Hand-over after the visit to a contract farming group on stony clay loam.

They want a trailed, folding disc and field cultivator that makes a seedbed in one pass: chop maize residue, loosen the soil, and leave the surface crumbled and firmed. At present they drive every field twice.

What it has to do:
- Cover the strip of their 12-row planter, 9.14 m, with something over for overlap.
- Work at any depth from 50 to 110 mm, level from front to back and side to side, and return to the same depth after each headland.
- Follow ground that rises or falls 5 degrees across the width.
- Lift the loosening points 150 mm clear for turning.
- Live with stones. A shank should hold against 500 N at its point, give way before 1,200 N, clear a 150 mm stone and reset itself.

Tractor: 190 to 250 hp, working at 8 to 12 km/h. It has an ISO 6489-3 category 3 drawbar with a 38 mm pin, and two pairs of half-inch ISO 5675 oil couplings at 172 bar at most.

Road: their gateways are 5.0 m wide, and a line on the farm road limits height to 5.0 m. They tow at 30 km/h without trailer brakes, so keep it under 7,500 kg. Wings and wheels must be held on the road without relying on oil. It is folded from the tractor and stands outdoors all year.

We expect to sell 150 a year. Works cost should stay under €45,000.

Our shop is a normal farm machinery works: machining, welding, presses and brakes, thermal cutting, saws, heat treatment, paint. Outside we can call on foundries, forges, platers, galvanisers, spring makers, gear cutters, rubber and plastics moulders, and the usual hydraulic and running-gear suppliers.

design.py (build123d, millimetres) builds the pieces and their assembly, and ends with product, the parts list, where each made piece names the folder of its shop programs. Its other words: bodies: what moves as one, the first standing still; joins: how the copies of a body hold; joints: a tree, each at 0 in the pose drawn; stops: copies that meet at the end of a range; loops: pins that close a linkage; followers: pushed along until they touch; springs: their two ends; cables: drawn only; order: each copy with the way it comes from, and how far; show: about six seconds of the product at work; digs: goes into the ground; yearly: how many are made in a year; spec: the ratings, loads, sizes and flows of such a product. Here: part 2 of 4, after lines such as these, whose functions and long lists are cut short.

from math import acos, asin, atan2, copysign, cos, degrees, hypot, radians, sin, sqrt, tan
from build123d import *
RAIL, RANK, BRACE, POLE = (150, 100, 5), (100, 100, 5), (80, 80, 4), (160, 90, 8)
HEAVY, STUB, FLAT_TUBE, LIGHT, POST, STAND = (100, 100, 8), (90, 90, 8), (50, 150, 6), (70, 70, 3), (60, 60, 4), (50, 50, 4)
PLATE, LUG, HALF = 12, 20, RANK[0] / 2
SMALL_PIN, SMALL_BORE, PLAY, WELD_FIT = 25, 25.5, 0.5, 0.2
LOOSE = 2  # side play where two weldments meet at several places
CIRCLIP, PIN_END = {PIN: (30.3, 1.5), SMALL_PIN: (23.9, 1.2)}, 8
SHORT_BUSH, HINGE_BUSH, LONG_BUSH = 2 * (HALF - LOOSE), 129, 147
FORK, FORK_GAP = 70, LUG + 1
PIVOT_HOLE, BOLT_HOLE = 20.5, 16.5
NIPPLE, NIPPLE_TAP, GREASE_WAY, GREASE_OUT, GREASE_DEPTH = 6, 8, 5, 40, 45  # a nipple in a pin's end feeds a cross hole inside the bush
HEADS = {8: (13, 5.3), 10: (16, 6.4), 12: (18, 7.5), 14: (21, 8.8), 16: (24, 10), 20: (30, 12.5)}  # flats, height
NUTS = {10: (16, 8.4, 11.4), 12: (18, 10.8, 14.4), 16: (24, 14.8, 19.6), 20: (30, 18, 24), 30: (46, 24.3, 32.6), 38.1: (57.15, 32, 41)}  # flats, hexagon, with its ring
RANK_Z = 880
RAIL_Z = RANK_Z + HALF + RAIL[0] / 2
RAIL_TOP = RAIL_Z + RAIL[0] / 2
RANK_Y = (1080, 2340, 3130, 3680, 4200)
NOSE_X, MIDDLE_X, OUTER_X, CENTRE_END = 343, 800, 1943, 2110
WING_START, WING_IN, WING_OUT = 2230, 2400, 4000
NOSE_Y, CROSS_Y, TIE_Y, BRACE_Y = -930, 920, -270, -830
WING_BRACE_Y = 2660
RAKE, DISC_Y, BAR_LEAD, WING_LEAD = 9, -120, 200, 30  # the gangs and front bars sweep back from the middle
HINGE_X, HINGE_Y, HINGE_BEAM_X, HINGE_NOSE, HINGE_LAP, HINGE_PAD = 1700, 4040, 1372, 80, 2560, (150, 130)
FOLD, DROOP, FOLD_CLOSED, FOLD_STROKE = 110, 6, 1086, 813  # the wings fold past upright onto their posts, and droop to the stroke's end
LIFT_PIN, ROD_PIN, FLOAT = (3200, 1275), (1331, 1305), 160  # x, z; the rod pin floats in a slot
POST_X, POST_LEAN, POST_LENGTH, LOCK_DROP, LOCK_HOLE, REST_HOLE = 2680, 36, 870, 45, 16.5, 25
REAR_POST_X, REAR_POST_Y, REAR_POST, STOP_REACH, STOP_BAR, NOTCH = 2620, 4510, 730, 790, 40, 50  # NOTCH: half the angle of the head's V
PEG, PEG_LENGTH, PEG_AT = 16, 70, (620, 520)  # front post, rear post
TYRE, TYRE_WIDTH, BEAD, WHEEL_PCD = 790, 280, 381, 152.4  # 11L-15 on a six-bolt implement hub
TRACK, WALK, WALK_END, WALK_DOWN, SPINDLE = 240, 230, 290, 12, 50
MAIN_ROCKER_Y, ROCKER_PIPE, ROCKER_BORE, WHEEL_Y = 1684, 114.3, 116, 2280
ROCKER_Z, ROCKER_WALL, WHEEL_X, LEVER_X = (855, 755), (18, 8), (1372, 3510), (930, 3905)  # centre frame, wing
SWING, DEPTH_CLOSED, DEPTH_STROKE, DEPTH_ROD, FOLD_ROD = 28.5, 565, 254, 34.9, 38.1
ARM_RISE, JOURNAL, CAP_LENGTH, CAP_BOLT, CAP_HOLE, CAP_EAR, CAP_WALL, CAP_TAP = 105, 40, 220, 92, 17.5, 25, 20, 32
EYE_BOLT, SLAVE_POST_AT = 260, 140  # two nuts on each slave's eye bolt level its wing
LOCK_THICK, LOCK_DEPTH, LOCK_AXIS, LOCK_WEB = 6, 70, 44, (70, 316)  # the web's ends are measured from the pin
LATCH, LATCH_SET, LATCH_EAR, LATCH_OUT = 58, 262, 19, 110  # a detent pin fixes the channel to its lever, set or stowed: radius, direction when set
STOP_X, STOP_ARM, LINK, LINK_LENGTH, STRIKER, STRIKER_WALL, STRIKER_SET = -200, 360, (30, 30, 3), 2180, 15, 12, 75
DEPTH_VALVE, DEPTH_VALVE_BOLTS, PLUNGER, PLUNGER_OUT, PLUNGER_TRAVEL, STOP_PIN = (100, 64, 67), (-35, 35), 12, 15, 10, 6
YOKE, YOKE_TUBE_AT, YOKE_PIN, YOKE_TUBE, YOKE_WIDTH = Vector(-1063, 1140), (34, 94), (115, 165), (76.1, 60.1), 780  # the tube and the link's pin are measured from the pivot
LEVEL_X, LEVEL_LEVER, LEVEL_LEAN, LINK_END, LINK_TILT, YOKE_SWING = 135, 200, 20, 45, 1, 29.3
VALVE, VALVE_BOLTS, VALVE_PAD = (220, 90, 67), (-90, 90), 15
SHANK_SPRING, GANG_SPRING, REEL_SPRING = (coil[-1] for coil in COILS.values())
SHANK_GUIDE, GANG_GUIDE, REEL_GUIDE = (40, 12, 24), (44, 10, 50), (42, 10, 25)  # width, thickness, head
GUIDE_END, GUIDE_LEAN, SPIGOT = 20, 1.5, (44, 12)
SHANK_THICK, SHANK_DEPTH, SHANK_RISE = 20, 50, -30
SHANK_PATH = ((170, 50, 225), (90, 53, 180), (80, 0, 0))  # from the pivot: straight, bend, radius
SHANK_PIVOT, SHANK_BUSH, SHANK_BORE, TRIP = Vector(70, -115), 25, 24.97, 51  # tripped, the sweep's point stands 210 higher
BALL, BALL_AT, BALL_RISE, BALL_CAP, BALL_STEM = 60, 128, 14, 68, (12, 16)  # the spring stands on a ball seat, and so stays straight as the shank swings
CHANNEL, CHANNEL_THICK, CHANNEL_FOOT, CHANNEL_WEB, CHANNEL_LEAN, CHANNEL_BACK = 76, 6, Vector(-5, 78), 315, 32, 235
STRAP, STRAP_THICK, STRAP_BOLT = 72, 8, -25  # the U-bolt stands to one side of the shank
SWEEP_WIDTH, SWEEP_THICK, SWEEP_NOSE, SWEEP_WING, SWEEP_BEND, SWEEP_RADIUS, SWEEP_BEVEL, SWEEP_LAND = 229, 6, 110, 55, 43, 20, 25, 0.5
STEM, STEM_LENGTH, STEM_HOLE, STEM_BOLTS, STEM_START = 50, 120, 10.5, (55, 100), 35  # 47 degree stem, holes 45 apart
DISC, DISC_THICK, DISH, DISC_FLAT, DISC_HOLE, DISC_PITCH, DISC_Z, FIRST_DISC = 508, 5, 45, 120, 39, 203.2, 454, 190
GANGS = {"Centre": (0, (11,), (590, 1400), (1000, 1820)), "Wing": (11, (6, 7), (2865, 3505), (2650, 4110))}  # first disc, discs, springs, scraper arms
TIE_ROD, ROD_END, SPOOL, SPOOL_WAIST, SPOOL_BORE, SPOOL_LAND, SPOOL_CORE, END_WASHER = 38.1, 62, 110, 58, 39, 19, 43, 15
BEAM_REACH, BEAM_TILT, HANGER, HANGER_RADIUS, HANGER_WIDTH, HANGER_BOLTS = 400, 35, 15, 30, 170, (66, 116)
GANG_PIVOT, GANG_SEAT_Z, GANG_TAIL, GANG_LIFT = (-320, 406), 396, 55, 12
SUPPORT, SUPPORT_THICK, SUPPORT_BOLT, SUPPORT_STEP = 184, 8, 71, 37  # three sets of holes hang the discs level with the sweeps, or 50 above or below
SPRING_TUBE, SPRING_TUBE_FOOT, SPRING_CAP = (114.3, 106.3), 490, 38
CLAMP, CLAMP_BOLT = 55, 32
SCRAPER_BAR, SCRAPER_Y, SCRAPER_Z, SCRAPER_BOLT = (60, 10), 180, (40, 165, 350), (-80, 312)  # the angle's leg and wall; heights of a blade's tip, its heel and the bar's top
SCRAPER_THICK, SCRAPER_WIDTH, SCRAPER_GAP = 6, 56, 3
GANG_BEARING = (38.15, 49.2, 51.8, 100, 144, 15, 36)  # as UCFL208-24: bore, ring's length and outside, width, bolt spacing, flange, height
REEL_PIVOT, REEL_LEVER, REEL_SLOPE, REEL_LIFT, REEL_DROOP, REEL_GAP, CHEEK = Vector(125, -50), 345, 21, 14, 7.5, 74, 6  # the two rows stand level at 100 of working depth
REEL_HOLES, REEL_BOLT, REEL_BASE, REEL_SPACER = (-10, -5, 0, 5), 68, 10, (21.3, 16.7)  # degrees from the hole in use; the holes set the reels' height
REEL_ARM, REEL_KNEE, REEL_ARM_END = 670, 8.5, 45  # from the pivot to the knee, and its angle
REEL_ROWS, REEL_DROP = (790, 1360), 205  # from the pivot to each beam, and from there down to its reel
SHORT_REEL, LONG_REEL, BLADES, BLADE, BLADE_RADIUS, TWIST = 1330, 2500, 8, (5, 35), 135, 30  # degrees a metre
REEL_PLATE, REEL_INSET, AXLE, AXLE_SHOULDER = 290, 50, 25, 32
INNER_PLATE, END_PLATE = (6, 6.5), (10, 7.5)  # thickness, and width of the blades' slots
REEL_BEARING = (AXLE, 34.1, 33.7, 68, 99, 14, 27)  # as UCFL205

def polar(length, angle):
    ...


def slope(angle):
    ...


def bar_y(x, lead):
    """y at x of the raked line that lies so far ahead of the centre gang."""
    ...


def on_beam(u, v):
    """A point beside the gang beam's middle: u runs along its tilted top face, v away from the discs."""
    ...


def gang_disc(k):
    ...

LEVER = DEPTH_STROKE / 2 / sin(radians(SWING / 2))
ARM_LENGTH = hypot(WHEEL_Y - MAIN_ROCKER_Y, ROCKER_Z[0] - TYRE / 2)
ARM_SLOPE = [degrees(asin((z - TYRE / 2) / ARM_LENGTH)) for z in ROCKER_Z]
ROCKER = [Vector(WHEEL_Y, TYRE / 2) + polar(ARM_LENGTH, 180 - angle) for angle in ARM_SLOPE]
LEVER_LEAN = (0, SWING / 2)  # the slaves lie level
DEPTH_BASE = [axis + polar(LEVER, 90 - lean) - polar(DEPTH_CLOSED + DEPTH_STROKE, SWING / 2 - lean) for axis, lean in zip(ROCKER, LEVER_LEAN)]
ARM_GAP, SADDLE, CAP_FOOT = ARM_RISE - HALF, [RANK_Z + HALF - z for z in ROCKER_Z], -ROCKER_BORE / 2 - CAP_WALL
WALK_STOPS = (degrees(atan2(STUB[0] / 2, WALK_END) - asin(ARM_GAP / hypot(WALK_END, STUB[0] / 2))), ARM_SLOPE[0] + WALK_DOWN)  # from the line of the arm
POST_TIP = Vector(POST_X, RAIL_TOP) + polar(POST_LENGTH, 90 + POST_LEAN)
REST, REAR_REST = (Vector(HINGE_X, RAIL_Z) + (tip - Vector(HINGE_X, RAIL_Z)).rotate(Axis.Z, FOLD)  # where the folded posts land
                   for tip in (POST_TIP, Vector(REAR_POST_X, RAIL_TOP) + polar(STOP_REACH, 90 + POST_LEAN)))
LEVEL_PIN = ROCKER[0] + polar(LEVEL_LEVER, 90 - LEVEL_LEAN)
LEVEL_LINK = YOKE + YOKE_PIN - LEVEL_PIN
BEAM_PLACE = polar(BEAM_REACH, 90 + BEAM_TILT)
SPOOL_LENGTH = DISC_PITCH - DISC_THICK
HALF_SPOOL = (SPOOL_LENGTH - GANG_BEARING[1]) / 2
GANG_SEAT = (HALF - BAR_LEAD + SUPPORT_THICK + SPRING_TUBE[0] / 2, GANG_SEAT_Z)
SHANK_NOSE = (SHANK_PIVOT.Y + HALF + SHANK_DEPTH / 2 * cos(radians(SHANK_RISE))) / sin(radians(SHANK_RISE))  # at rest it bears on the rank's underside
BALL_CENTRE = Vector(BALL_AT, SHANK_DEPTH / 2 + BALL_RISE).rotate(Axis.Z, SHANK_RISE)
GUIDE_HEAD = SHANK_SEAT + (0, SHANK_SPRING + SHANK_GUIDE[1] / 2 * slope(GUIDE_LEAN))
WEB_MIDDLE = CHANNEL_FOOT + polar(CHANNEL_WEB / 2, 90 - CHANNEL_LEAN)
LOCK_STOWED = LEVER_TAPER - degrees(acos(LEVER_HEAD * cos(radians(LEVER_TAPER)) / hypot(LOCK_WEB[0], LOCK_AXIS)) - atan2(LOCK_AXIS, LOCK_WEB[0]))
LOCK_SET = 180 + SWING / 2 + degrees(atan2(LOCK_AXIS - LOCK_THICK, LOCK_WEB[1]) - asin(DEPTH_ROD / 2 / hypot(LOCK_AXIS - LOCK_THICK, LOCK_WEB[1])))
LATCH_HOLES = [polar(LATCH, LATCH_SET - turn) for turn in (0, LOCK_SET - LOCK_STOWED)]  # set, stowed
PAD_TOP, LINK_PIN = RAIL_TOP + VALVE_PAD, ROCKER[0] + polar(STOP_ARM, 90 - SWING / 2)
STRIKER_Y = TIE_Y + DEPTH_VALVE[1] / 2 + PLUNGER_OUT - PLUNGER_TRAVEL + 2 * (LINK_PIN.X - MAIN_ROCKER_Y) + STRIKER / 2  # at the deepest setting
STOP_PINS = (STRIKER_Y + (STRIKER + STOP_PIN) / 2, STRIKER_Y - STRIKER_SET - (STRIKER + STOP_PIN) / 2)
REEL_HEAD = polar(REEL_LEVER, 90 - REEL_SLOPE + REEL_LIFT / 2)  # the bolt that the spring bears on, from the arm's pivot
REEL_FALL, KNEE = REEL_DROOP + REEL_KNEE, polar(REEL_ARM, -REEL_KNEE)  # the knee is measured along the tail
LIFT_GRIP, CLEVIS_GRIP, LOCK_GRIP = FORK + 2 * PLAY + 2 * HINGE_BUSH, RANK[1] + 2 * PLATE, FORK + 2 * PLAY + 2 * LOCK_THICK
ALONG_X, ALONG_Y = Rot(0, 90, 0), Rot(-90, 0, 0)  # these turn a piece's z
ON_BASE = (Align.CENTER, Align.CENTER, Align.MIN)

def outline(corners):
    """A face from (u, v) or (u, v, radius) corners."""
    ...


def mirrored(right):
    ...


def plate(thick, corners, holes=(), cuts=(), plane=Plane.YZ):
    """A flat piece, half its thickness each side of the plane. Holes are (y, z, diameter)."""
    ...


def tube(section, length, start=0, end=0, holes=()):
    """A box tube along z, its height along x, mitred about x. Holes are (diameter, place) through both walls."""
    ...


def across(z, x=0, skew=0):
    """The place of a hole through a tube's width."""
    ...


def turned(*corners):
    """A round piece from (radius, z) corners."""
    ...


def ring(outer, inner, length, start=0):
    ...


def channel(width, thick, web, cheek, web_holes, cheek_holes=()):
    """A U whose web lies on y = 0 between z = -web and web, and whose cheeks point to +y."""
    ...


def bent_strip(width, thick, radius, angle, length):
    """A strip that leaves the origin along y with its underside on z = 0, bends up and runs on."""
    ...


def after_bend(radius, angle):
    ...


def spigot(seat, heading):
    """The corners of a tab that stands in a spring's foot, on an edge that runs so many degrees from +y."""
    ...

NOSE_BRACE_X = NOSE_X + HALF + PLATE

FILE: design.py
def make_jack_crank():
    with BuildPart() as crank:
        with BuildLine(Plane.YZ) as path:
            FilletPolyline((-10.2, 0), (-190, 0), (-190, 75), (-290, 75), radius=20)
        with BuildSketch(Plane.XZ.offset(10.2)):
            Circle(8)
        sweep(path=path.line)
        with Locations(Pos(0, -215, 75) * Rot(90, 0, 0)):
            Cylinder(14, 80, align=ON_BASE)
    return crank.part


# ======== Shank unit

def shank_line():
    """The shank's centre line from its nose, and the place of its lower end."""
    place, edges = Rot(SHANK_RISE, 0, 0), []
    start = place * Pos(0, -SHANK_NOSE, 0)
    for straight, bend, radius in SHANK_PATH:
        end = place * Pos(0, straight, 0)
        edges.append(Edge.make_line(start.position, end.position))
        start = place = end * after_bend(-radius, -bend)
        if bend:
            edges.append(Edge.make_three_point_arc(end.position, (end * after_bend(-radius, -bend / 2)).position, place.position))
    return Wire(edges), place


STEM_PLACE = shank_line()[1] * Pos(0, STEM_START, -SHANK_DEPTH / 2) * Rot(180, 0, 0)  # y runs up the front edge
STEM_IN_SWEEP = after_bend(SWEEP_RADIUS + SWEEP_THICK, SWEEP_BEND)
BALL_PLACE = Rot(SHANK_RISE, 0, 0) * Pos(0, BALL_AT, SHANK_DEPTH / 2)


def make_shank():
    with BuildPart() as shank:
        with BuildSketch(Plane.XZ.rotated((SHANK_RISE, 0, 0)).offset(SHANK_NOSE)):
            Rectangle(SHANK_THICK, SHANK_DEPTH)
        sweep(path=shank_line()[0])
        with Locations(ALONG_X):
            Hole(SHANK_BORE / 2)
        with Locations(BALL_PLACE):
            Hole(BALL_STEM[0] / 2, BALL_STEM[1] + 2)
        with Locations(*[STEM_PLACE * Pos(0, y, 0) for y in STEM_BOLTS]):
            Hole(STEM_HOLE / 2, SHANK_DEPTH + 1)
    return shank.part


def make_shank_bush():
    return ring(SHANK_BUSH, 16.1, CHANNEL - 2 * PLAY, PLAY - CHANNEL / 2)


def make_spring_seat():
    r, stem, (skirt, taper) = BALL / 2, BALL_STEM[0] / 2 - 0.5, (length * slope(5) for length in (BALL_RISE, BALL_STEM[1]))
    with BuildPart() as seat:
        with Locations((0, 0, BALL_RISE)):
            Sphere(r, 0, BALL_CAP, align=ON_BASE)
        add(turned((0, -BALL_STEM[1]), (stem - taper, -BALL_STEM[1]), (stem, 0), (r - skirt, 0), (r, BALL_RISE), (0, BALL_RISE)))
    return seat.part


SWEEP_EDGE = ((-SWEEP_WIDTH / 2, SWEEP_WING), (0, -SWEEP_NOSE), (SWEEP_WIDTH / 2, SWEEP_WING))


def make_sweep():
    right = [SWEEP_EDGE[2], (SWEEP_WIDTH / 2 - 4, SWEEP_WING + 45, 4), (SWEEP_WIDTH / 2 - 22, SWEEP_WING + 45, 4), (STEM / 2 + 12, -12, 4), (STEM / 2, -12, 4), (STEM / 2, 0)]
    half_angle = degrees(atan2(SWEEP_WIDTH / 2, SWEEP_NOSE + SWEEP_WING))
    with BuildPart() as blade:
        with BuildSketch():
            add(outline([SWEEP_EDGE[1]] + mirrored(right)))
        extrude(amount=SWEEP_THICK)
        for side in (1, -1):
            split(bisect_by=Plane(Pos(0, -SWEEP_NOSE, SWEEP_LAND) * Rot(0, 0, -side * half_angle) * Rot(0, side * SWEEP_BEVEL, 0)), keep=Keep.BOTTOM)
        add(bent_strip(STEM, SWEEP_THICK, SWEEP_RADIUS, SWEEP_BEND, STEM_LENGTH))
        with Locations(*[STEM_IN_SWEEP * Pos(0, y, 0) for y in STEM_BOLTS]):
            Box(STEM_HOLE, STEM_HOLE, 2 * SWEEP_THICK, mode=Mode.SUBTRACT)
    return blade.part


def from_web(y, z, *radius):
    return *tuple((Vector(y, z) - WEB_MIDDLE).rotate(Axis.Z, CHANNEL_LEAN))[:2], *radius


def make_shank_channel():
    """The tower: its web leans back, and its cheeks taper upward and fork over the rank."""
    jaw, top = HALF + PLAY / 2, GUIDE_HEAD.Y + SHANK_GUIDE[2]
    cheek = [(0, jaw), (HALF + PLAY, jaw, 5), (HALF + PLAY, -jaw, 5), (-15, -jaw), (-10, SHANK_PIVOT.Y - 15, 20), (SHANK_PIVOT.X + 18, SHANK_PIVOT.Y - 35, 30),
             (CHANNEL_BACK, 20, 80), (CHANNEL_BACK, 200, 200), (GUIDE_HEAD.X + 20, top, 12)]
    return channel(CHANNEL, CHANNEL_THICK, CHANNEL_WEB / 2, [from_web(*corner) for corner in cheek], [], [from_web(SHANK_PIVOT.X, SHANK_PIVOT.Y, BOLT_HOLE)])


def make_shank_strap():
    holes = [(STRAP_BOLT, side * (HALF + 7), 13) for side in (1, -1)]
    return plate(STRAP_THICK, mirrored([(CHANNEL / 2, -STRAP), (CHANNEL / 2, STRAP)]), holes, plane=Plane.XZ)


def make_shank_guide():  # it hangs inside the spring, and its tip stops the ball seat at full trip
    width, thick, head = SHANK_GUIDE
    ball = (SHANK_PIVOT + BALL_CENTRE.rotate(Axis.Z, TRIP) - GUIDE_HEAD).rotate(Axis.Z, GUIDE_LEAN)
    tip = ball.Y + sqrt((BALL / 2) ** 2 - (abs(ball.X) - thick / 2) ** 2)
    return plate(thick, mirrored([(width / 2 - 5, tip), (width / 2, tip + 70), (width / 2, 0), (CHANNEL / 2, 0), (CHANNEL / 2, head)]), plane=Plane.XZ)


def make_plough_bolt():
    with BuildPart() as bolt:
        add(turned((0, -70), (5, -70), (5, 0), (12, 0), (11, 2.5), (5, 4.6), (0, 5)))
        Box(10, 10, 5, align=(Align.CENTER, Align.CENTER, Align.MAX))
    return bolt.part


# ======== Disc gangs: the stack runs along z, and y points to the beam

DISH_DROP = ((DISC ** 2 - DISC_FLAT ** 2) / 4 + DISH ** 2) / (2 * DISH)  # the centre of the dish's sphere, below the flat
DISC_BEVEL, DISC_EDGE = 50, (DISC / 2, 0.8 - DISH)


def dish(lift, reach):
    """All that lies below the disc's hollow face, or below a face `lift` above it: a sphere with a flat middle."""
    with BuildPart() as part:
        with Locations((0, 0, -DISH_DROP)):
            Sphere(hypot(DISH_DROP, DISC_FLAT / 2) + lift, rotation=(0, 90, 0))
        with Locations((0, 0, lift)):
            Cylinder(reach, 100, align=(Align.CENTER, Align.CENTER, Align.MAX), mode=Mode.INTERSECT)
    return part.part


def make_disc():
    r, z = DISC_EDGE
    with BuildPart() as disc:
        add(dish(DISC_THICK, r + 10))
        add(dish(0, r + 20), mode=Mode.SUBTRACT)
        add(turned((0, z - 10), (r, z - 10), (r, z), (r - 60, z + 60 * slope(DISC_BEVEL)), (0, z + 60 * slope(DISC_BEVEL))), mode=Mode.INTERSECT)
        Hole(DISC_HOLE / 2)
    return disc.part


def spool_end(z, way):  # two cones blend the flange into the waist
    corners = [(SPOOL_CORE, SPOOL_LAND + 2), (SPOOL_BORE, SPOOL_LAND), (SPOOL_BORE, 0), (SPOOL, 0), (SPOOL, 12), (SPOOL_WAIST + 10, 22), (SPOOL_WAIST, 30)]
    return [(d / 2, z + way * depth) for d, depth in corners]


def make_spool():
    return turned(*spool_end(0, 1), *reversed(spool_end(SPOOL_LENGTH, -1)))


def make_half_spool():
    return turned(*spool_end(0, 1), (SPOOL_WAIST / 2, HALF_SPOOL), (SPOOL_CORE / 2, HALF_SPOOL))


def make_end_washer():
    return ring(SPOOL, DISC_HOLE, END_WASHER)


def tie_rod(discs):
    end = (discs - 1) * DISC_PITCH + DISC_THICK + ROD_END
    return turned((0, -ROD_END), (TIE_ROD / 2, -ROD_END), (TIE_ROD / 2, end), (0, end))


def make_tie_rod_6():
    return tie_rod(6)


def make_tie_rod_7():
    return tie_rod(7)


def make_tie_rod_11():
    return tie_rod(11)

def make_gang_hanger():
    knee, w = BEAM_REACH - HALF - HANGER_RADIUS - HANGER, HANGER_WIDTH / 2
    with BuildPart() as hanger:
        with BuildSketch():
            add(outline([(-w, knee), (-w, knee - 70), (-55, -100, 45), (55, -100, 45), (w, knee - 70), (w, knee)]))
            Circle(SPOOL_WAIST / 2 + 3, mode=Mode.SUBTRACT)
            with GridLocations(0, GANG_BEARING[4], 1, 2):
                Circle(7, mode=Mode.SUBTRACT)
        extrude(amount=-HANGER)
        add(Pos(0, knee, 0) * Rot(0, 180, 0) * bent_strip(HANGER_WIDTH, HANGER, HANGER_RADIUS, 90, HANGER_BOLTS[1] + 28 - HANGER_RADIUS - HANGER))
        with Locations(*[across(-z, x) for z in HANGER_BOLTS for x in (-HALF - 9, HALF + 9)]):
            Hole(17.5 / 2)
    return hanger.part


def bearing_housing(bore, length, rim, width, spacing, flange, height):
    with BuildPart() as housing:
        with BuildSketch():
            Circle(width / 2)
            add(outline([(-16, -spacing / 2 - 15.5, 10), (16, -spacing / 2 - 15.5, 10), (width / 2 - 2, 0), (16, spacing / 2 + 15.5, 10), (-16, spacing / 2 + 15.5, 10), (2 - width / 2, 0)]))
        extrude(amount=flange)
        Cylinder(width / 2, height, align=ON_BASE)
        Hole(rim / 2 + 0.05)
        Cylinder(rim / 2 + 6, 8, align=ON_BASE, mode=Mode.SUBTRACT)
        with Locations((0, 0, 11)):
            Cylinder(rim / 2 + 6.05, 10.1, align=ON_BASE, mode=Mode.SUBTRACT)
        with GridLocations(0, spacing, 1, 2):
            Hole(8)
    return housing.part


def bearing_ring(bore, length, rim, *_):
    r, race = rim / 2, rim / 2 + 6
    return turned((bore / 2, 2), (r, 2), (r, 11.05), (race, 11.05), (race, 21.05), (r, 21.05), (r, 2 + length), (bore / 2, 2 + length))


def make_gang_bearing():
    return bearing_housing(*GANG_BEARING)


def make_gang_bearing_ring():
    return bearing_ring(*GANG_BEARING)


def beam_span(name):
    first, gangs = GANGS[name][:2]
    return gang_disc(first) - 110, gang_disc(first + sum(gangs) - 1) - 70


def make_centre_gang_beam():
    start, end = beam_span("Centre")
    return tube(RANK, end - start)


def make_wing_gang_beam():
    start, end = beam_span("Wing")
    return tube(RANK, end - start)


def make_gang_arm():
    (py, pz), (sy, sz), by, bz = GANG_PIVOT, GANG_SEAT, BEAM_PLACE.X, BEAM_PLACE.Y
    tail = sy + 36
    corners = [(py - 35, pz + 35, 30), (py - 35, pz - 30, 30), (by - 85, bz - 90, 60), (by + 85, bz - 90, 60), (by + 105, sz - GANG_TAIL, 10),
               (tail, sz - GANG_TAIL, 10), (tail, sz), *spigot(Vector(sy, sz), 0), (by + 70, sz), (by + 10, sz + 28, 40)]
    window = Pos(BEAM_PLACE) * Rot(0, 0, BEAM_TILT) * RectangleRounded(2 * (HALF + PLAY), 2 * (HALF + PLAY), 2 * RANK[2])
    return plate(LUG, corners, [(py, pz, PIVOT_HOLE)], [window])


def make_beam_clamp():
    return plate(PLATE, mirrored([(HALF + 32, 0), (HALF + 32, CLAMP, 15)]), [(side * (HALF + 9), CLAMP_BOLT, 17.5) for side in (1, -1)])


def make_gang_lug():
    (y, z), top = GANG_PIVOT, RANK_Z + HALF - DISC_Z
    return plate(PLATE, [(15 - BAR_LEAD - HALF, top), (y - 32, z + 25, 25), (y - 32, z - 30, 25), (y + 25, z - 30, 25), (HALF - BAR_LEAD - 15, top - 10), (HALF - BAR_LEAD - 15, top)], [(y, z, PIVOT_HOLE)])


def make_gang_support():
    bolt, top = RAIL[0] / 2 + 7, GANG_SEAT_Z + GANG_SPRING + GANG_GUIDE[2] + DISC_Z - RAIL_Z
    foot = -bolt - SUPPORT_STEP - 20
    right = [(30, -RAIL[0] / 2, 10), (30, foot, 10), (SUPPORT / 2, foot, 15), (SUPPORT / 2, top + 15, SUPPORT / 2 - 1)]
    holes = [(x, z + k * SUPPORT_STEP, 13.5) for x in (-SUPPORT_BOLT, SUPPORT_BOLT) for z in (-bolt, bolt) for k in (-1, 0, 1)]
    return plate(SUPPORT_THICK, mirrored(right), holes, plane=Plane.XZ)


def make_spring_tube():
    return ring(*SPRING_TUBE, GANG_SEAT_Z + GANG_SPRING + GANG_GUIDE[2] - SPRING_TUBE_FOOT)


def make_spring_cap():
    outer, inner = (d / 2 for d in SPRING_TUBE)
    radius = (outer ** 2 + SPRING_CAP ** 2) / (2 * SPRING_CAP)
    with BuildPart() as cap:
        with Locations((0, 0, SPRING_CAP - radius)):
            Sphere(radius, rotation=(0, 90, 0))
        split(bisect_by=Plane.XY)
        Cone(inner, 20, SPRING_CAP - 9, align=ON_BASE, mode=Mode.SUBTRACT)
    return cap.part


def make_gang_guide():
    """The spring's foot is at z = 0; the arm runs in a slot, whose ends stop it both ways."""
    (width, thick, head), slot = GANG_GUIDE, LUG / 2 + LOOSE + PLAY
    lever, drop, span = GANG_SEAT[0] - GANG_PIVOT[0], GANG_SEAT[1] - GANG_PIVOT[1], sqrt(SPRING_TUBE[1] ** 2 - thick ** 2) / 2 - 0.1
    rise = (drop + SPIGOT[1]) / cos(radians(GANG_LIFT)) - drop + (lever + thick / 2) * slope(GANG_LIFT)
    right = [(width / 2, -GANG_TAIL - GUIDE_END, 8), (width / 2, GANG_SPRING), (span, GANG_SPRING), (span, GANG_SPRING + head)]
    return plate(thick, mirrored(right), cuts=[outline(mirrored([(slot, -GANG_TAIL), (slot, rise)]))], plane=Plane.XZ)


def make_scraper_arm():
    high, low = SCRAPER_Z[2] - 5, SCRAPER_Z[2] - SCRAPER_BAR[0] + 5
    corners = [on_beam(-40, -HALF), on_beam(HALF, -HALF), on_beam(HALF, 35), (*on_beam(85, 35), 15), (BEAM_PLACE.X + 140, high, 60),
               (SCRAPER_Y, high), (SCRAPER_Y, low), (*on_beam(85, -88), 60), (*on_beam(-40, -88), 15)]
    return plate(PLATE, corners)


def scraper_bar(discs):
    """An angle along x, tapped for one blade at each disc."""
    leg, wall = SCRAPER_BAR
    with BuildPart() as bar:
        add(plate((discs - 1) * DISC_PITCH + SCRAPER_WIDTH + 14, [(0, 0), (leg, 0), (leg, wall), (wall, wall), (wall, leg), (0, leg)]))
        with Locations((0, SCRAPER_Z[2] - SCRAPER_BOLT[1])), GridLocations(DISC_PITCH, 0, discs, 1):
            Hole(5)
    return bar.part


def make_centre_scraper_bar():
    return scraper_bar(sum(GANGS["Centre"][1]))


def make_wing_scraper_bar():
    return scraper_bar(sum(GANGS["Wing"][1]))


def make_scraper():
    """Its edge follows the hollow of the disc, whose flat is at y = 0; the slot sets the gap."""
    (tip, heel, top), (y, z), back = SCRAPER_Z, SCRAPER_BOLT, SCRAPER_Y + SCRAPER_BAR[1] + SCRAPER_THICK
    edge = [(sqrt(DISH_DROP ** 2 + (DISC_FLAT / 2) ** 2 - back ** 2 - h ** 2) - DISH_DROP - SCRAPER_GAP, h) for h in (tip, heel)]
    corners = [*edge, (y + SCRAPER_WIDTH / 2, heel + 30), (y + SCRAPER_WIDTH / 2, top - SCRAPER_BAR[1]), (y - SCRAPER_WIDTH / 2, top - SCRAPER_BAR[1]), (y - SCRAPER_WIDTH / 2, heel), (y, tip)]
    return plate(SCRAPER_THICK, corners, cuts=[Pos(y, z) * SlotCenterToCenter(10, 10.5)])


# ======== Reels

def make_reel_base():
    holes = [(x, z, 13.5) for x in (-REEL_BOLT, REEL_BOLT) for z in (-HALF - 7, HALF + 7)]
    return plate(REEL_BASE, mirrored([(REEL_BOLT + 20, -HALF - 45, 10), (REEL_BOLT + 20, HALF + 30, 10), (REEL_GAP / 2 + 15, 170, 10)]), holes, plane=Plane.XZ)


def make_reel_cheek():
    front, holes = HALF + REEL_BASE - REEL_PIVOT.X, [REEL_HEAD.rotate(Axis.Z, -angle) for angle in REEL_HOLES]
    corners = [(front, -38), (38, -38, 30), (holes[-1].X + 32, holes[-1].Y + 22, 20), (front, REEL_LEVER + 42, 8)]
    return plate(CHEEK, corners, [(0, 0, PIVOT_HOLE), *[(hole.X, hole.Y, BOLT_HOLE) for hole in holes]])


def make_reel_spacer():
    return ring(*REEL_SPACER, REEL_GAP, -REEL_GAP / 2)


def make_reel_guide():
    """It rises with the arm, and its slot runs on the bracket's spacer, which stands at the origin and stops it both ways."""
    (width, thick, head), d = REEL_GUIDE, REEL_SPACER[0]
    half_chord, sag, seat = REEL_LEVER * sin(radians(REEL_LIFT / 2)), REEL_LEVER * (1 - cos(radians(REEL_LIFT / 2))), d / 2 + REEL_SPRING
    upper = [(-GUIDE_END - d / 2, width / 2, 15), (seat, width / 2), (seat, 38), (seat + head, 38)]
    slot = Pos(half_chord, sag / 2) * RectangleRounded(2 * half_chord + d, d + 1 + sag, 6)
    return plate(thick, upper + [(y, -z, *rest) for y, z, *rest in reversed(upper)], cuts=[slot])


def make_reel_arm():
    return tube(LIGHT, REEL_ARM_END + REEL_ARM, end=REEL_KNEE / 2, holes=[(PIVOT_HOLE, Pos(0, 0, REEL_ARM_END) * ALONG_X)])


def make_reel_tail():
    return tube(LIGHT, REEL_ROWS[1] + REEL_ARM_END - KNEE.X, -REEL_KNEE / 2)


def make_reel_lug():
    seat = REEL_HEAD + polar(REEL_SPACER[0] / 2 + REEL_SPRING + REEL_GUIDE[2], -REEL_SLOPE)
    top = [(*tuple(seat + Vector(u, v).rotate(Axis.Z, -REEL_SLOPE))[:2], *rest) for u, v, *rest in ((75, 38, 30), (0, 38), (0, -50))]
    return plate(PLATE, top + [tuple(Vector(u, LIGHT[0] / 2).rotate(Axis.Z, -REEL_FALL))[:2] for u in (REEL_ARM - 220, REEL_ARM - 25)])


def make_short_reel_beam():
    return tube(LIGHT, SHORT_REEL - 2 * HANGER)


def make_long_reel_beam():
    return tube(LIGHT, LONG_REEL - 2 * HANGER)


def make_reel_hanger():
    top = REEL_DROP + LIGHT[0] / 2
    return plate(HANGER, mirrored([(21, 21, 20), (21, -30), (75, -30, 15), (75, 25, 20), (45, 60), (45, top, 10)]), [(side * REEL_BEARING[4] / 2, 0, 14) for side in (1, -1)])


def reel_plate(thick, slot, hole):
    """An eight-cornered plate with a slot for each blade."""
    with BuildPart() as part:
        with BuildSketch():
            RegularPolygon(REEL_PLATE / 2, BLADES)
            Circle(hole / 2, mode=Mode.SUBTRACT)
            with PolarLocations(BLADE_RADIUS - BLADE[1] / 2 - 0.1, BLADES):
                Rectangle(BLADE[1], slot, align=(Align.MIN, Align.CENTER), mode=Mode.SUBTRACT)
        extrude(amount=thick / 2, both=True)
    return part.part


def make_reel_end_plate():
    return reel_plate(*END_PLATE, AXLE_SHOULDER + WELD_FIT)


def make_reel_inner_plate():
    return reel_plate(*INNER_PLATE, 110)


def twist(z):
    return Rot(0, 0, TWIST * z / 1000) * Pos(0, 0, z)


def twisted(width, thick, length, offset=0):
    """A flat bar that stands on edge and winds round the reel's axis."""
    section = twist(-length / 2) * Pos(BLADE_RADIUS, offset) * Rectangle(width, thick)
    return Solid.extrude_linear_with_rotation(section.face(), (0, 0, -length / 2), (0, 0, length), TWIST * length / 1000)


def blade_length(reel):
    return reel - 2 * REEL_INSET + 40


def make_short_blade():
    return twisted(BLADE[1], BLADE[0], blade_length(SHORT_REEL))


def make_long_blade():
    return twisted(BLADE[1], BLADE[0], blade_length(LONG_REEL))


def make_reel_axle():  # its shoulder meets the bearing's inner ring
    r, shoulder = AXLE / 2 + 0.01, REEL_INSET + END_PLATE[0] / 2 + 2
    end = shoulder + REEL_BEARING[1] + 1
    return turned((0, -15), (AXLE_SHOULDER / 2, -15), (AXLE_SHOULDER / 2, shoulder), (r, shoulder), (r, end - 1), (r - 1, end), (0, end))


def make_reel_bearing():
    return bearing_housing(*REEL_BEARING)


def make_reel_bearing_ring():
    return bearing_ring(*REEL_BEARING)


# ======== Fasteners: bolts in tapped holes go in with thread locker, and every nut locks itself

def bolt(d, length):  # pivot bolts have plain shanks and wheel bolts cone seats
    flats, height = HEADS[d]
    with BuildPart() as part:
        with BuildSketch():
            RegularPolygon(flats / 2, 6, major_radius=False)
        extrude(amount=height)
        Cylinder(d / 2, length, align=(Align.CENTER, Align.CENTER, Align.MAX))
    return part.part


def nut(d):
    flats, hexagon, height = NUTS[d]
    with BuildPart() as part:
        with BuildSketch():
            RegularPolygon(flats / 2, 6, major_radius=False)
        extrude(amount=hexagon)
        with Locations((0, 0, hexagon)):
            Cone(0.47 * flats, 0.4 * flats, height - hexagon, align=ON_BASE)
        Hole(d / 2)
    return part.part


def u_bolt(d, span, length):  # its bends are drawn as mitres
    """The tube that it holds lies on z = 0, between legs that rise at y = +-(span + d) / 2 + 1."""
    y, bend = (span + d) / 2 + 1, d / 3 + 5
    with BuildPart() as part:
        with BuildLine(Plane.YZ) as path:
            Polyline(mirrored([(y - bend, -d / 2), (y, bend - d / 2), (y, length)][::-1]))
        with BuildSketch(Plane.XY.offset(length)), Locations((0, y)):
            Circle(d / 2)
        sweep(path=path.line, transition=Transition.RIGHT)
    return part.part


def make_grease_nipple():
    with BuildPart() as nipple:
        with BuildSketch():
            RegularPolygon(3.5, 6, major_radius=False)
        extrude(amount=3)
        add(turned((1, -5.5), (NIPPLE / 2, -5.5), (NIPPLE / 2, 1), (2.45, 1), (2.45, 6.5), (3.25, 6.5), (3.25, 8), (1.6, 10.5), (1, 10.5)))
    return nipple.part


def make_spindle_pin():
    return ring(16, 10, STUB[0], -STUB[0] / 2)


def circlip(d):
    groove, thick = CIRCLIP[d]
    return ring(groove + 8, groove, thick)


U_BOLTS = {"Shank U bolt": (12, RANK[0], 128), "Hanger U bolt": (16, RANK[0], 140), "Support U bolt": (12, RAIL[0], 128)}


# ======== Placing the copies

PLACES, BODIES, JOINS, JOINTS, STOPS, LOOPS, FOLLOWERS, SPRINGS, CABLES = {}, {"frame": []}, [], [], [], [], [], [], []
UP, DOWN, RIGHT, LEFT, REAR, FRONT = (0, 0, 1), (0, 0, -1), (1, 0, 0), (-1, 0, 0), (0, 1, 0), (0, -1, 0)
FACING, FLIP = Rot(0, 0, -90), Rot(180, 0, 0)  # FACING turns a plate across the machine
SIDES = {1: "right", -1: "left"}
PINS = {"Hinge pin": ("Circlip", 2, 2), "Arm pin": ("Circlip", 2, 1), "Lift pin": ("Circlip", 2, 0), "Clevis pin": ("Circlip", 1, 1), "Rod pin": ("Circlip", 1, 0),
        "Cylinder pin": ("Small circlip", 1, 0), "Road lock pin": ("Small circlip", 1, 0)}  # with so many circlips and nipples


class Kit:
    """A frame of reference on one side of the machine, with the body that it moves with and its steps of assembly."""

    def __init__(self, body, origin=Location(), side=1, steps=None):
        self.body, self.origin, self.side, self.steps = body, origin, side, [] if steps is None else steps

    def at(self, place=Location(), body=None, side=None):
        return Kit(body or self.body, self.origin * place, side or self.side, self.steps)

    def aside(self, place=Location(), body=None):
        return Kit(body or self.body, self.origin * place, self.side)

    def point(self, *local):
        x, y, z = (self.origin * Pos(*local)).position
        return [round(self.side * x, 3), round(y, 3), round(z, 3)]

    def way(self, local):
        x, y, z = (Rot(self.origin.orientation) * Pos(local)).position
        return [round(self.side * x, 6), round(y, 6), round(z, 6)]

    def name(self, word):
        return f"{word} {sum(body.rpartition(' ')[0] == word for body in BODIES) + 1}"

    def copy(self, piece, place=Location(), **joins):
        x, y, z = (self.origin * place).position
        a, b, c = (self.origin * place).orientation
        PLACES.setdefault(piece, []).append(Location((self.side * x, y, z), (a, self.side * b, self.side * c)))
        name = f"{piece}-{len(PLACES[piece])}"
        BODIES.setdefault(self.body, []).append(name)
        JOINS.extend([name, other, kind] for kind, others in joins.items() for other in others)
        return name

    def step(self, names, way, travel):
        move = {"from": self.way(way), "travel": travel} if travel else {"path": [self.way(leg) for leg in way]}
        self.steps.append({"put": names, **(move if self.steps else {})})

    def put(self, piece, place=Location(), way=UP, travel=200, **joins):
        """One copy, or a list of copies that go in together."""
        names = [self.copy(piece, one, **joins) for one in (place if isinstance(place, list) else [place])]
        self.step(names, way, travel)
        return names if isinstance(place, list) else names[0]

    def take(self, kit, way=UP, travel=None):
        group = kit.steps[0]["put"][0].lstrip("@") + " group"
        self.steps.append({"group": group, "steps": kit.steps})
        self.step(["@" + group], way, travel)

    def joint(self, on, at=(0, 0, 0), axis=RIGHT, kind="hinge", stops=(), **more):
        """This kit's body moves on another; stops are (value, copy, copy)."""
        x, y, z = self.way(axis)
        turn = self.side if kind == "hinge" else 1
        JOINTS.append({"name": self.body, "type": kind, "on": on, "moves": self.body, "at": self.point(*at), "axis": [turn * x, turn * y, turn * z], **more})
        STOPS.extend({"joint": self.body, "at": value, "between": pair} for value, *pair in stops)

    def bolted(self, d, length, grip, places):
        """Bolts whose heads bear at the places, with their nuts."""
        kit = self.at(places[0])
        names = [self.copy(f"Bolt M{d}x{length}", place) for place in places]
        kit.step(names, UP, length + 5)
        kit.step([self.copy(f"Lock nut M{d}", place * Pos(0, 0, -grip) * FLIP) for place in places], DOWN, 40)

    def u_bolted(self, piece, grip, place, nut_path=((0, 0, 30),)):
        d, span, length = U_BOLTS[piece]
        kit = self.at(place)
        kit.put(piece, way=DOWN, travel=length + 5)
        kit.put(f"Lock nut M{d}", [Pos(0, side * ((span + d) / 2 + 1), grip) for side in (1, -1)], nut_path, None)

    def pinned(self, piece, grip, place):
        """A pin whose grip is centred on the place, with its circlips and grease nipples."""
        kit, ends, (circlip_, clips, nipples) = self.at(place), [Location(), FLIP], PINS[piece]
        pin = kit.put(piece, way=DOWN, travel=grip + 20)
        for end in ends[:clips]:
            kit.at(end).put(circlip_, Pos(0, 0, grip / 2 + PLAY + 0.05), UP, 20, snap=[pin])
        for end in ends[2 - nipples:]:
            kit.at(end).put("Grease nipple", Pos(0, 0, grip / 2 + PIN_END), UP, 10)
        return pin


def laid(x, y, z, heading):
    """The place of a level tube that starts at a point and runs so many degrees from +x."""
    return Location(Plane((x, y, z), x_dir=DOWN, z_dir=polar(1, heading)))


def aimed(at, x_dir, z_dir):
    return Location(Plane(at, x_dir=x_dir, z_dir=z_dir))


def at_yz(point, x=0):
    return Pos(x, point.X, point.Y)


def pair(x):
    return [Pos(side * x, 0, 0) for side in SIDES]


def gang_place(section):
    return Pos(0, DISC_Y, DISC_Z) * Rot(0, 0, RAKE) * Pos(0, -WING_LEAD if section == "Wing" else 0, 0)


def post_place(x, y):
    return Pos(x, y, RAIL_TOP) * Rot(0, -POST_LEAN, 0) * Rot(0, 0, 90)


FRONT_HINGE, POST_Y = bar_y(HINGE_X, BAR_LEAD + (WING_LEAD + 2 * HALF) / 2), bar_y(POST_X, BAR_LEAD + WING_LEAD)
RANKS, RESTS, POSTS = {}, {}, {}


def frame_fittings(kit, section, bar, rails):
    """What is welded to the centre frame and the wings alike: rocker saddles and gang lugs."""
    wing = section == "Wing"
    for x, rail in rails.items():
        kit.put(("Rocker saddle", "Wing saddle")[wing], at_yz(ROCKER[wing], x), DOWN, 100, weld=[rail])
    kit.at(gang_place(section)).put("Gang lug", [Pos(s, 0, 0) * lug for s in GANGS[section][2] for lug in pair(LUG / 2 + LOOSE + PLATE / 2)], DOWN, 100, weld=[bar])

def centre_frame():
    kit = Kit("frame")
    ranks = [kit.put("Centre rank", laid(-CENTRE_END, RANK_Y[4], RANK_Z, 0))]
    noses = kit.put("Nose rail", [laid(side * NOSE_X, NOSE_Y, RAIL_Z, 90) for side in SIDES], weld=ranks)
    ranks += kit.put("Centre rank", [laid(-CENTRE_END, y, RANK_Z, 0) for y in (RANK_Y[3], RANK_Y[2])], DOWN, weld=noses)
    ranks += kit.put("Short rank", [laid(-MIDDLE_X - HALF, y, RANK_Z, 0) for y in (RANK_Y[1], RANK_Y[0])], DOWN, weld=noses)
    RANKS.update({(kit.body, y): [rank] for y, rank in zip(reversed(RANK_Y), ranks)})
    tie = kit.put("Nose tie", laid(HALF - NOSE_X, TIE_Y, RAIL_Z, 0), weld=noses)
    kit.put("Valve pad", Pos(0, TIE_Y, RAIL_TOP + VALVE_PAD / 2), weld=[tie])
    kit.put("Link guide", Pos(STOP_X, TIE_Y - HALF - 3, LINK_PIN.Y), FRONT, 50, weld=[tie])
    for side, nose in zip(SIDES, noses):
        half = kit.at(side=side)
        bar = half.put("Front bar", laid(NOSE_X + HALF, bar_y(NOSE_X + HALF, BAR_LEAD), RAIL_Z, RAKE), weld=[nose])
        middle = half.put("Middle rail", laid(MIDDLE_X, bar_y(MIDDLE_X, BAR_LEAD - HALF), RAIL_Z, 90), weld=[bar, *ranks])
        outer = half.put("Outer rail", laid(OUTER_X, bar_y(OUTER_X, BAR_LEAD - HALF), RAIL_Z, 90), weld=[bar, *ranks[1:3]])
        cross = half.put("Cross bar", laid(MIDDLE_X + HALF, CROSS_Y, RAIL_Z, 0), weld=[middle, outer])
        plates = [half.put("Nose plate", Pos(NOSE_X + k * (HALF + PLATE / 2), 0, 0), (k, 0, 0), 50, weld=[nose]) for k in (1, -1)]
        half.put("Nose brace", laid(NOSE_BRACE_X, BRACE_Y, RAIL_Z, 45), weld=[plates[0], bar])
        beam = half.put("Hinge beam", laid(HINGE_BEAM_X, RANK_Y[3] - HALF, RAIL_Z, 90), weld=ranks[:2])
        half.put("Hinge lug", [Pos(HINGE_X, HINGE_Y, RAIL_Z) * FACING * lug for lug in pair(HALF + PLATE / 2)], weld=[beam])
        half.put("Hinge bush", Pos(HINGE_X, FRONT_HINGE + HINGE_BUSH / 2 + PLAY, RAIL_Z) * ALONG_Y, FRONT, weld=[bar])
        half.put("Long bush", Pos(HINGE_X, CROSS_Y, RAIL_Z) * ALONG_Y, FRONT, weld=[cross])
        half.put("Cylinder lug", at_yz(DEPTH_BASE[0], LEVER_X[0]), weld=[cross])
        RESTS[side] = half.put("Wing rest", aimed((REST.X, POST_Y, RAIL_TOP), REAR, UP), weld=[middle])
        rest = half.put("Rear rest", Pos(MIDDLE_X + HALF + STAND[0] / 2, REAR_POST_Y, RAIL_Z - HALF), weld=[middle])
        half.put("Stop bar", Pos(REAR_REST.X, REAR_POST_Y, REAR_REST.Y) * ALONG_Y, weld=[rest])
        frame_fittings(half, "Centre", bar, {MIDDLE_X: middle, OUTER_X: outer})
    return kit


def wing_frame(side):
    kit, lead = Kit(SIDES[side] + " wing", side=side), BAR_LEAD + WING_LEAD
    bar = kit.put("Wing front bar", laid(WING_START, bar_y(WING_START, lead), RAIL_Z, RAKE))
    inner, outer = rails = [kit.put(piece, laid(x, bar_y(x, lead - HALF), RAIL_Z, 90), weld=[bar]) for piece, x in (("Wing inner rail", WING_IN), ("Wing outer rail", WING_OUT))]
    pieces = ("Short wing rank", "Wing rank", "Long wing rank") if side > 0 else ("Long wing rank", "Wing rank", "Wing rank")
    for piece, y in zip(pieces, RANK_Y[2:]):
        RANKS[kit.body, y] = [kit.put(piece, laid(WING_START, y, RANK_Z, 0), DOWN, weld=rails)]
    stubs = ((WING_IN, inner), (WING_OUT, outer))[:2 if side > 0 else 1]
    RANKS[kit.body, RANK_Y[1]] = [kit.put("Rank stub", laid(x - HALF - 10, RANK_Y[1], RANK_Z, 0), DOWN, weld=[rail]) for x, rail in stubs]
    cross = kit.put("Wing cross bar", laid(WING_IN + HALF, CROSS_Y, RAIL_Z, 0), weld=rails)
    kit.put("Wing brace", laid(WING_IN + HALF, WING_BRACE_Y, RAIL_Z, 45), weld=rails)
    nose = HINGE_X - HINGE_NOSE
    front = kit.put("Front hinge bar", laid(nose, bar_y(nose, lead + 2 * HALF), RAIL_Z, RAKE), weld=[bar])
    pad = kit.put("Hinge pad", Pos(WING_IN - HALF - PLATE / 2, HINGE_Y, RAIL_Z), LEFT, 50, weld=[inner])
    rear = kit.put("Rear hinge bar", laid(nose, HINGE_Y, RAIL_Z, 0), weld=[pad])
    kit.put("Hinge bush", Pos(HINGE_X, FRONT_HINGE - HINGE_BUSH / 2 - PLAY, RAIL_Z) * ALONG_Y, FRONT, weld=[front])
    kit.put("Short bush", Pos(HINGE_X, HINGE_Y, RAIL_Z) * ALONG_Y, FRONT, 120, weld=[rear])
    kit.put("Wing lug", Pos(LIFT_PIN[0], CROSS_Y, LIFT_PIN[1]) * FACING, weld=[cross])
    kit.put("Slave post", Pos(LEVER_X[1], DEPTH_BASE[1].X - SLAVE_POST_AT, RAIL_Z - HALF), weld=[outer])
    frame_fittings(kit, "Wing", bar, {WING_IN: inner, WING_OUT: outer})
    post = POSTS[side] = kit.put("Wing post", post_place(POST_X, POST_Y), weld=[bar])
    tip = Pos(POST_TIP.X, POST_Y, POST_TIP.Y) * Rot(0, FOLD, 0) * Rot(0, 0, 90)
    kit.put("Lock plate", [tip * cheek for cheek in pair(POST[0] / 2 + 3)], weld=[post])
    kit.put("Post peg", post_place(POST_X, POST_Y) * Pos(0, -POST[1] / 2, PEG_AT[0]) * ALONG_Y * FLIP, weld=[post])
    bracket = kit.put("Post bracket", laid(REAR_POST_X, RANK_Y[4] - HALF, RAIL_Z, 90), weld=RANKS[kit.body, RANK_Y[4]])
    leaning = kit.at(post_place(REAR_POST_X, REAR_POST_Y))
    post = leaning.put("Rear post", weld=[bracket])
    leaning.put("Stop plate", [cheek * Pos(0, 0, STOP_REACH) for cheek in pair(POST[0] / 2 + 3)], weld=[post])
    leaning.put("Post peg", Pos(0, POST[1] / 2, PEG_AT[1]) * ALONG_Y, REAR, 50, weld=[post])
    return kit


def cylinder(kit, kind, place, extended, stroke, works, swivel):
    """A cylinder pinned at the place; its rod is pinned to the body that it works."""
    base = kit.at(place, kit.name(kind.lower() + " barrel"))
    unit = [base.copy(kind + " barrel")]
    rod = base.at(Pos(0, 0, extended), kit.name(kind.lower() + " rod"))
    unit.append(rod.copy(kind + " rod"))
    kit.step(unit, UP, 300)
    base.joint(kit.body, range=[-swivel, swivel])
    rod.joint(base.body, axis=UP, kind="slide", range=[-extended, stroke - extended], holds_by=unit)  # trapped oil holds it
    LOOPS.append({"between": [works, rod.body], "at": rod.point(0, 0, FOLD_CLOSED if kind == "Fold" else DEPTH_CLOSED), "axis": rod.way(RIGHT)})
    return base, unit


def ports(base, closed, face=REAR):
    return [[base.body, base.point(*(Vector(face) * 62 + (0, 0, z))), base.way(-Vector(face))] for z in (78, closed - 98)]


def wheel_pair(kit, arm, arm_slope):
    """A walking beam with its two wheels, pinned into the fork of an arm."""
    beam = kit.aside(body=kit.name("walking beam"))
    tube_ = beam.put("Walking beam", Pos(0, -WALK_END, 0) * ALONG_Y)
    beam.put("Short bush", ALONG_X, RIGHT, 120, weld=[tube_])
    axles = [beam.at(aimed((0, k * WALK, 0), REAR, (k, 0, 0))) for k in (1, -1)]
    wheels = []
    for axle in axles:
        wheels.append(axle.at(body=kit.name("wheel")))
        spindle = axle.copy("Spindle")
        axle.step([spindle, wheels[-1].copy("Hub")], UP, 120)
        axle.put("Spindle pin", across(0), REAR, 100, press=[spindle])
    kit.take(beam, DOWN, 300)
    kit.pinned("Clevis pin", CLEVIS_GRIP, ALONG_X * FLIP)
    ends = [angle - arm_slope for angle in WALK_STOPS]
    beam.joint(kit.body, range=ends, stops=[(end, tube_, arm) for end in ends], holds_by="load", after={kit.body: SWING})
    for way, wheel in zip((UP, DOWN), wheels):
        wheel.steps = kit.steps  # the wheels go on last, as they cover the pin
        rim = wheel.at(Pos(0, 0, TRACK))
        rim.step([rim.copy("Rim"), rim.copy("Tyre")], UP, 220)
        rim.put("Bolt M14x20", [Rot(0, 0, 60 * k) * Pos(WHEEL_PCD / 2, 0, 6) for k in range(6)], UP, TYRE_WIDTH / 2 + 30)
        wheel.joint(beam.body, axis=way)


def road_lock(kit, lever, rod):
    lock, swing = kit.at(body=kit.name("road lock")), LOCK_SET - LOCK_STOWED
    channel_ = lock.put("Road lock", Rot(LOCK_STOWED - 90, 0, 0) * Rot(0, 0, 180) * Pos(0, -LOCK_AXIS, sum(LOCK_WEB) / 2), REAR, 100)
    kit.pinned("Road lock pin", LOCK_GRIP, ALONG_X * FLIP)
    latch = kit.at(at_yz(LATCH_HOLES[1], -LOCK_GRIP / 2) * ALONG_X, kit.name("latch pin"))
    pin = latch.put("Latch pin", travel=LATCH_OUT)
    lock.joint(kit.body, range=[0, swing], stops=[(0, channel_, lever), (swing, channel_, rod)], holds_by=[pin, lever], after={latch.body: LATCH_OUT})
    latch.joint(lock.body, axis=UP, kind="slide", range=[0, LATCH_OUT], stops=[(0, pin, channel_)], comes_out=True)


def depth_stop(machine, shaft):
    """Its valve shuts the masters' return line; a check valve in it lets oil by to raise the frame again."""
    seat = machine.at(Pos(STOP_X, TIE_Y, PAD_TOP))
    plunger = seat.at(Pos(0, 0, DEPTH_VALVE[2] / 2) * ALONG_Y, "plunger")
    unit = [seat.copy("Depth valve"), plunger.copy("Plunger")]
    seat.step(unit, UP, 100)
    seat.put("Bolt M12x80", [Pos(x, 0, DEPTH_VALVE[2]) for x in DEPTH_VALVE_BOLTS], UP, 90)
    link = machine.aside(Pos(STOP_X, 0, LINK_PIN.Y), "stop link")
    tube_ = link.put("Stop link", Pos(0, LINK_PIN.X + 20, 0) * ALONG_Y * FLIP)
    striker = link.at(Pos(0, STRIKER_Y, 0), "striker")
    block, screw = striker.put("Striker", way=FRONT, travel=400), striker.put("Bolt M8x20", Pos(0, 0, LINK[0] / 2 + 20), UP, 30)
    pins = link.put("Stop pin", [Pos(0, y, 0) * ALONG_X for y in STOP_PINS], RIGHT, 60, press=[tube_])
    machine.take(link, [(0, 100, 0), (0, 0, 300)])
    grip = LINK[1] + 2 * PLAY + PLATE
    machine.at(body=shaft).bolted(12, 60, grip, [Pos(STOP_X - LINK[1] / 2 - PLAY, LINK_PIN.X, LINK_PIN.Y) * ALONG_X * FLIP])
    link.joint(shaft, (0, LINK_PIN.X, 0), range=[-SWING, 0])
    LOOPS.append({"between": [link.body, "frame"], "type": "slot", "at": link.point(0, TIE_Y - HALF - 3, 0), "axis": RIGHT, "along": REAR})
    striker.joint(link.body, axis=FRONT, kind="slide", range=[0, STRIKER_SET], stops=[(0, block, pins[0]), (STRIKER_SET, block, pins[1])], holds_by=[screw, tube_])
    plunger.joint("frame", axis=DOWN, kind="slide", range=[0, PLUNGER_TRAVEL])
    FOLLOWERS.append({"joint": plunger.body, "between": [unit[1], block], "toward": -1})


def eye_bolt(kit):
    """Its two nuts move a slave cylinder's base, and so set the wing level with the centre frame."""
    bolt_ = kit.aside()
    bolt_.put("Eye bolt")
    bolt_.put("Levelling nut", Pos(0, 0, SLAVE_POST_AT - STUB[1] / 2) * FLIP, UP, EYE_BOLT)
    kit.take(bolt_, DOWN, EYE_BOLT)
    kit.put("Levelling nut", Pos(0, 0, SLAVE_POST_AT + STUB[1] / 2), UP, 100)


def rocker(kit, section, sides, journals):
    """A rocker with its arms, wheels and cylinders; gives the ports of the cylinders."""
    wing = section == "Wing"
    axis, lean, cheeks = at_yz(ROCKER[wing]), Rot(-LEVER_LEAN[wing], 0, 0), pair(HALF + PLATE / 2)
    shaft = kit.aside(axis, kit.name("rocker"))
    pipe = shaft.put(("Main rocker", "Wing rocker")[wing], Pos(WING_IN - HALF if wing else -OUTER_X - HALF, 0, 0) * ALONG_X)
    arms, levers, found = {}, {}, {}
    if not wing:
        shaft.put("Stop arm", Pos(STOP_X + LINK[1] / 2 + PLAY + PLATE / 2, 0, 0) * Rot(-SWING / 2, 0, 0), LEFT, 1900, weld=[pipe])
        shaft.put("Levelling lever", [Pos(LEVEL_X, 0, 0) * Rot(-LEVEL_LEAN, 0, 0) * cheek for cheek in cheeks], RIGHT, 2000, weld=[pipe])
    for side in sides:
        half, leg = shaft.at(side=side), shaft.at(Pos(WHEEL_X[wing], 0, 0) * Rot(-ARM_SLOPE[wing], 0, 0), side=side)
        if not wing:
            levers[side] = half.put("Rocker lever", Pos(LEVER_X[wing], 0, 0), RIGHT, 1200, weld=[pipe])
        plates = leg.put("Rocker plate", cheeks, RIGHT, 800, weld=[pipe])
        arms[side] = leg.put("Wheel arm", Pos(0, 40, ARM_RISE) * ALONG_Y, weld=plates)
        leg.put("Fork plate", [Pos(0, ARM_LENGTH, 0) * cheek for cheek in cheeks], weld=[arms[side]])
        if wing:
            half.put("Wing lever", Pos(LEVER_X[wing], 0, 0) * lean, RIGHT, weld=[pipe])
            half.put("Rocker collar", Pos(WING_IN + JOURNAL / 2 + LOOSE, 0, 0) * ALONG_X, LEFT, weld=[pipe])
            half.put("Rocker end", Pos(WING_IN - HALF, 0, 0) * ALONG_X * FLIP, LEFT, weld=[pipe])
        half.put("Rocker collar", Pos(journals[1] - JOURNAL / 2 - LOOSE - PLATE, 0, 0) * ALONG_X, RIGHT, weld=[pipe])
        half.put("Rocker end", Pos(journals[1] + HALF, 0, 0) * ALONG_X, RIGHT, weld=[pipe])
    kit.take(shaft, DOWN, 700)
    for side in sides:
        half, caps = kit.at(side=side), [Pos(x, 0, 0) * axis for x in journals]
        half.put("Rocker cap", caps, DOWN, 100)
        half.put("Bolt M16x50", [cap * Pos(0, y, -CAP_EAR) * FLIP for cap in caps for y in (-CAP_BOLT, CAP_BOLT)], DOWN, 60)
        half.put("Grease nipple", [cap * Pos(0, 0, CAP_FOOT) * FLIP for cap in caps], DOWN, 10)
        wheel_pair(half.at(Pos(WHEEL_X[wing], WHEEL_Y, TYRE / 2), shaft.body), arms[side], ARM_SLOPE[wing])
        place = at_yz(DEPTH_BASE[wing], LEVER_X[wing]) * lean * Rot(SWING / 2 - 90, 0, 0)
        if wing:
            eye_bolt(half.at(place * FLIP))
        base, unit = cylinder(half, ("Master", "Slave")[wing], place * Rot(0, 0, 180), DEPTH_STROKE, DEPTH_STROKE, shaft.body, 2)
        half.at(body=base.body).pinned("Cylinder pin", FORK, place * ALONG_X * FLIP)
        eye = half.at(axis * lean * Pos(LEVER_X[wing], 0, LEVER), shaft.body)
        if wing:
            eye.pinned("Cylinder pin", FORK, ALONG_X * FLIP)
        else:
            road_lock(eye, levers[side], unit[1])
        found[side] = ports(base, DEPTH_CLOSED, RIGHT if wing else REAR)
    shaft.joint(kit.body, range=[0, SWING], holds_by="load")  # trapped oil holds it, and keeps all three rockers in step
    if not wing:
        depth_stop(kit, shaft.body)
    return found


def self_levelling(machine, shaft):
    """As the wheels go up, the link turns the yoke, whose screws raise the tongue by as much as the frame sinks."""
    yoke, cheeks = machine.aside(at_yz(YOKE), "yoke"), pair(HALF + PLATE / 2)
    pipe = yoke.put("Yoke tube", Pos(0, *YOKE_TUBE_AT) * ALONG_X)
    yoke.put("Yoke lug", [Pos(LEVEL_X, 0, 0) * cheek for cheek in cheeks], RIGHT, 400, weld=[pipe])
    for side in SIDES:
        end = yoke.at(Pos(NOSE_X, 0, 0), side=side)
        end.put("Short bush", ALONG_X, RIGHT, 120, weld=end.put("Yoke arm", pair((FORK - PLATE) / 2), RIGHT, 120, weld=[pipe]))
        yoke.at(side=side).put("Yoke end", Pos(YOKE_WIDTH / 2, *YOKE_TUBE_AT) * ALONG_X, RIGHT, 20, weld=[pipe])
    machine.take(yoke, UP, 300)
    for side in SIDES:
        machine.at(side=side).pinned("Clevis pin", CLEVIS_GRIP, at_yz(YOKE, NOSE_X) * ALONG_X * FLIP)
    link = machine.aside(aimed((LEVEL_X, LEVEL_PIN.X, LEVEL_PIN.Y), RIGHT, (0, LEVEL_LINK.X, LEVEL_LINK.Y)), "levelling link")
    eyes = [Pos(0, 0, z) * ALONG_X for z in (0, LEVEL_LINK.length)]
    link.put("Link bush", eyes, RIGHT, 120, weld=[link.put("Levelling link", Pos(0, 0, -LINK_END))])
    machine.take(link, UP, 300)
    for eye, body in zip(eyes, (shaft, yoke.body)):
        machine.at(link.origin, body).pinned("Clevis pin", CLEVIS_GRIP, eye)
    yoke.joint("frame", range=[0, YOKE_SWING])
    link.joint(shaft, range=[-SWING - LINK_TILT, 0])
    LOOPS.append({"between": [yoke.body, link.body], "at": link.point(0, 0, LEVEL_LINK.length), "axis": RIGHT})
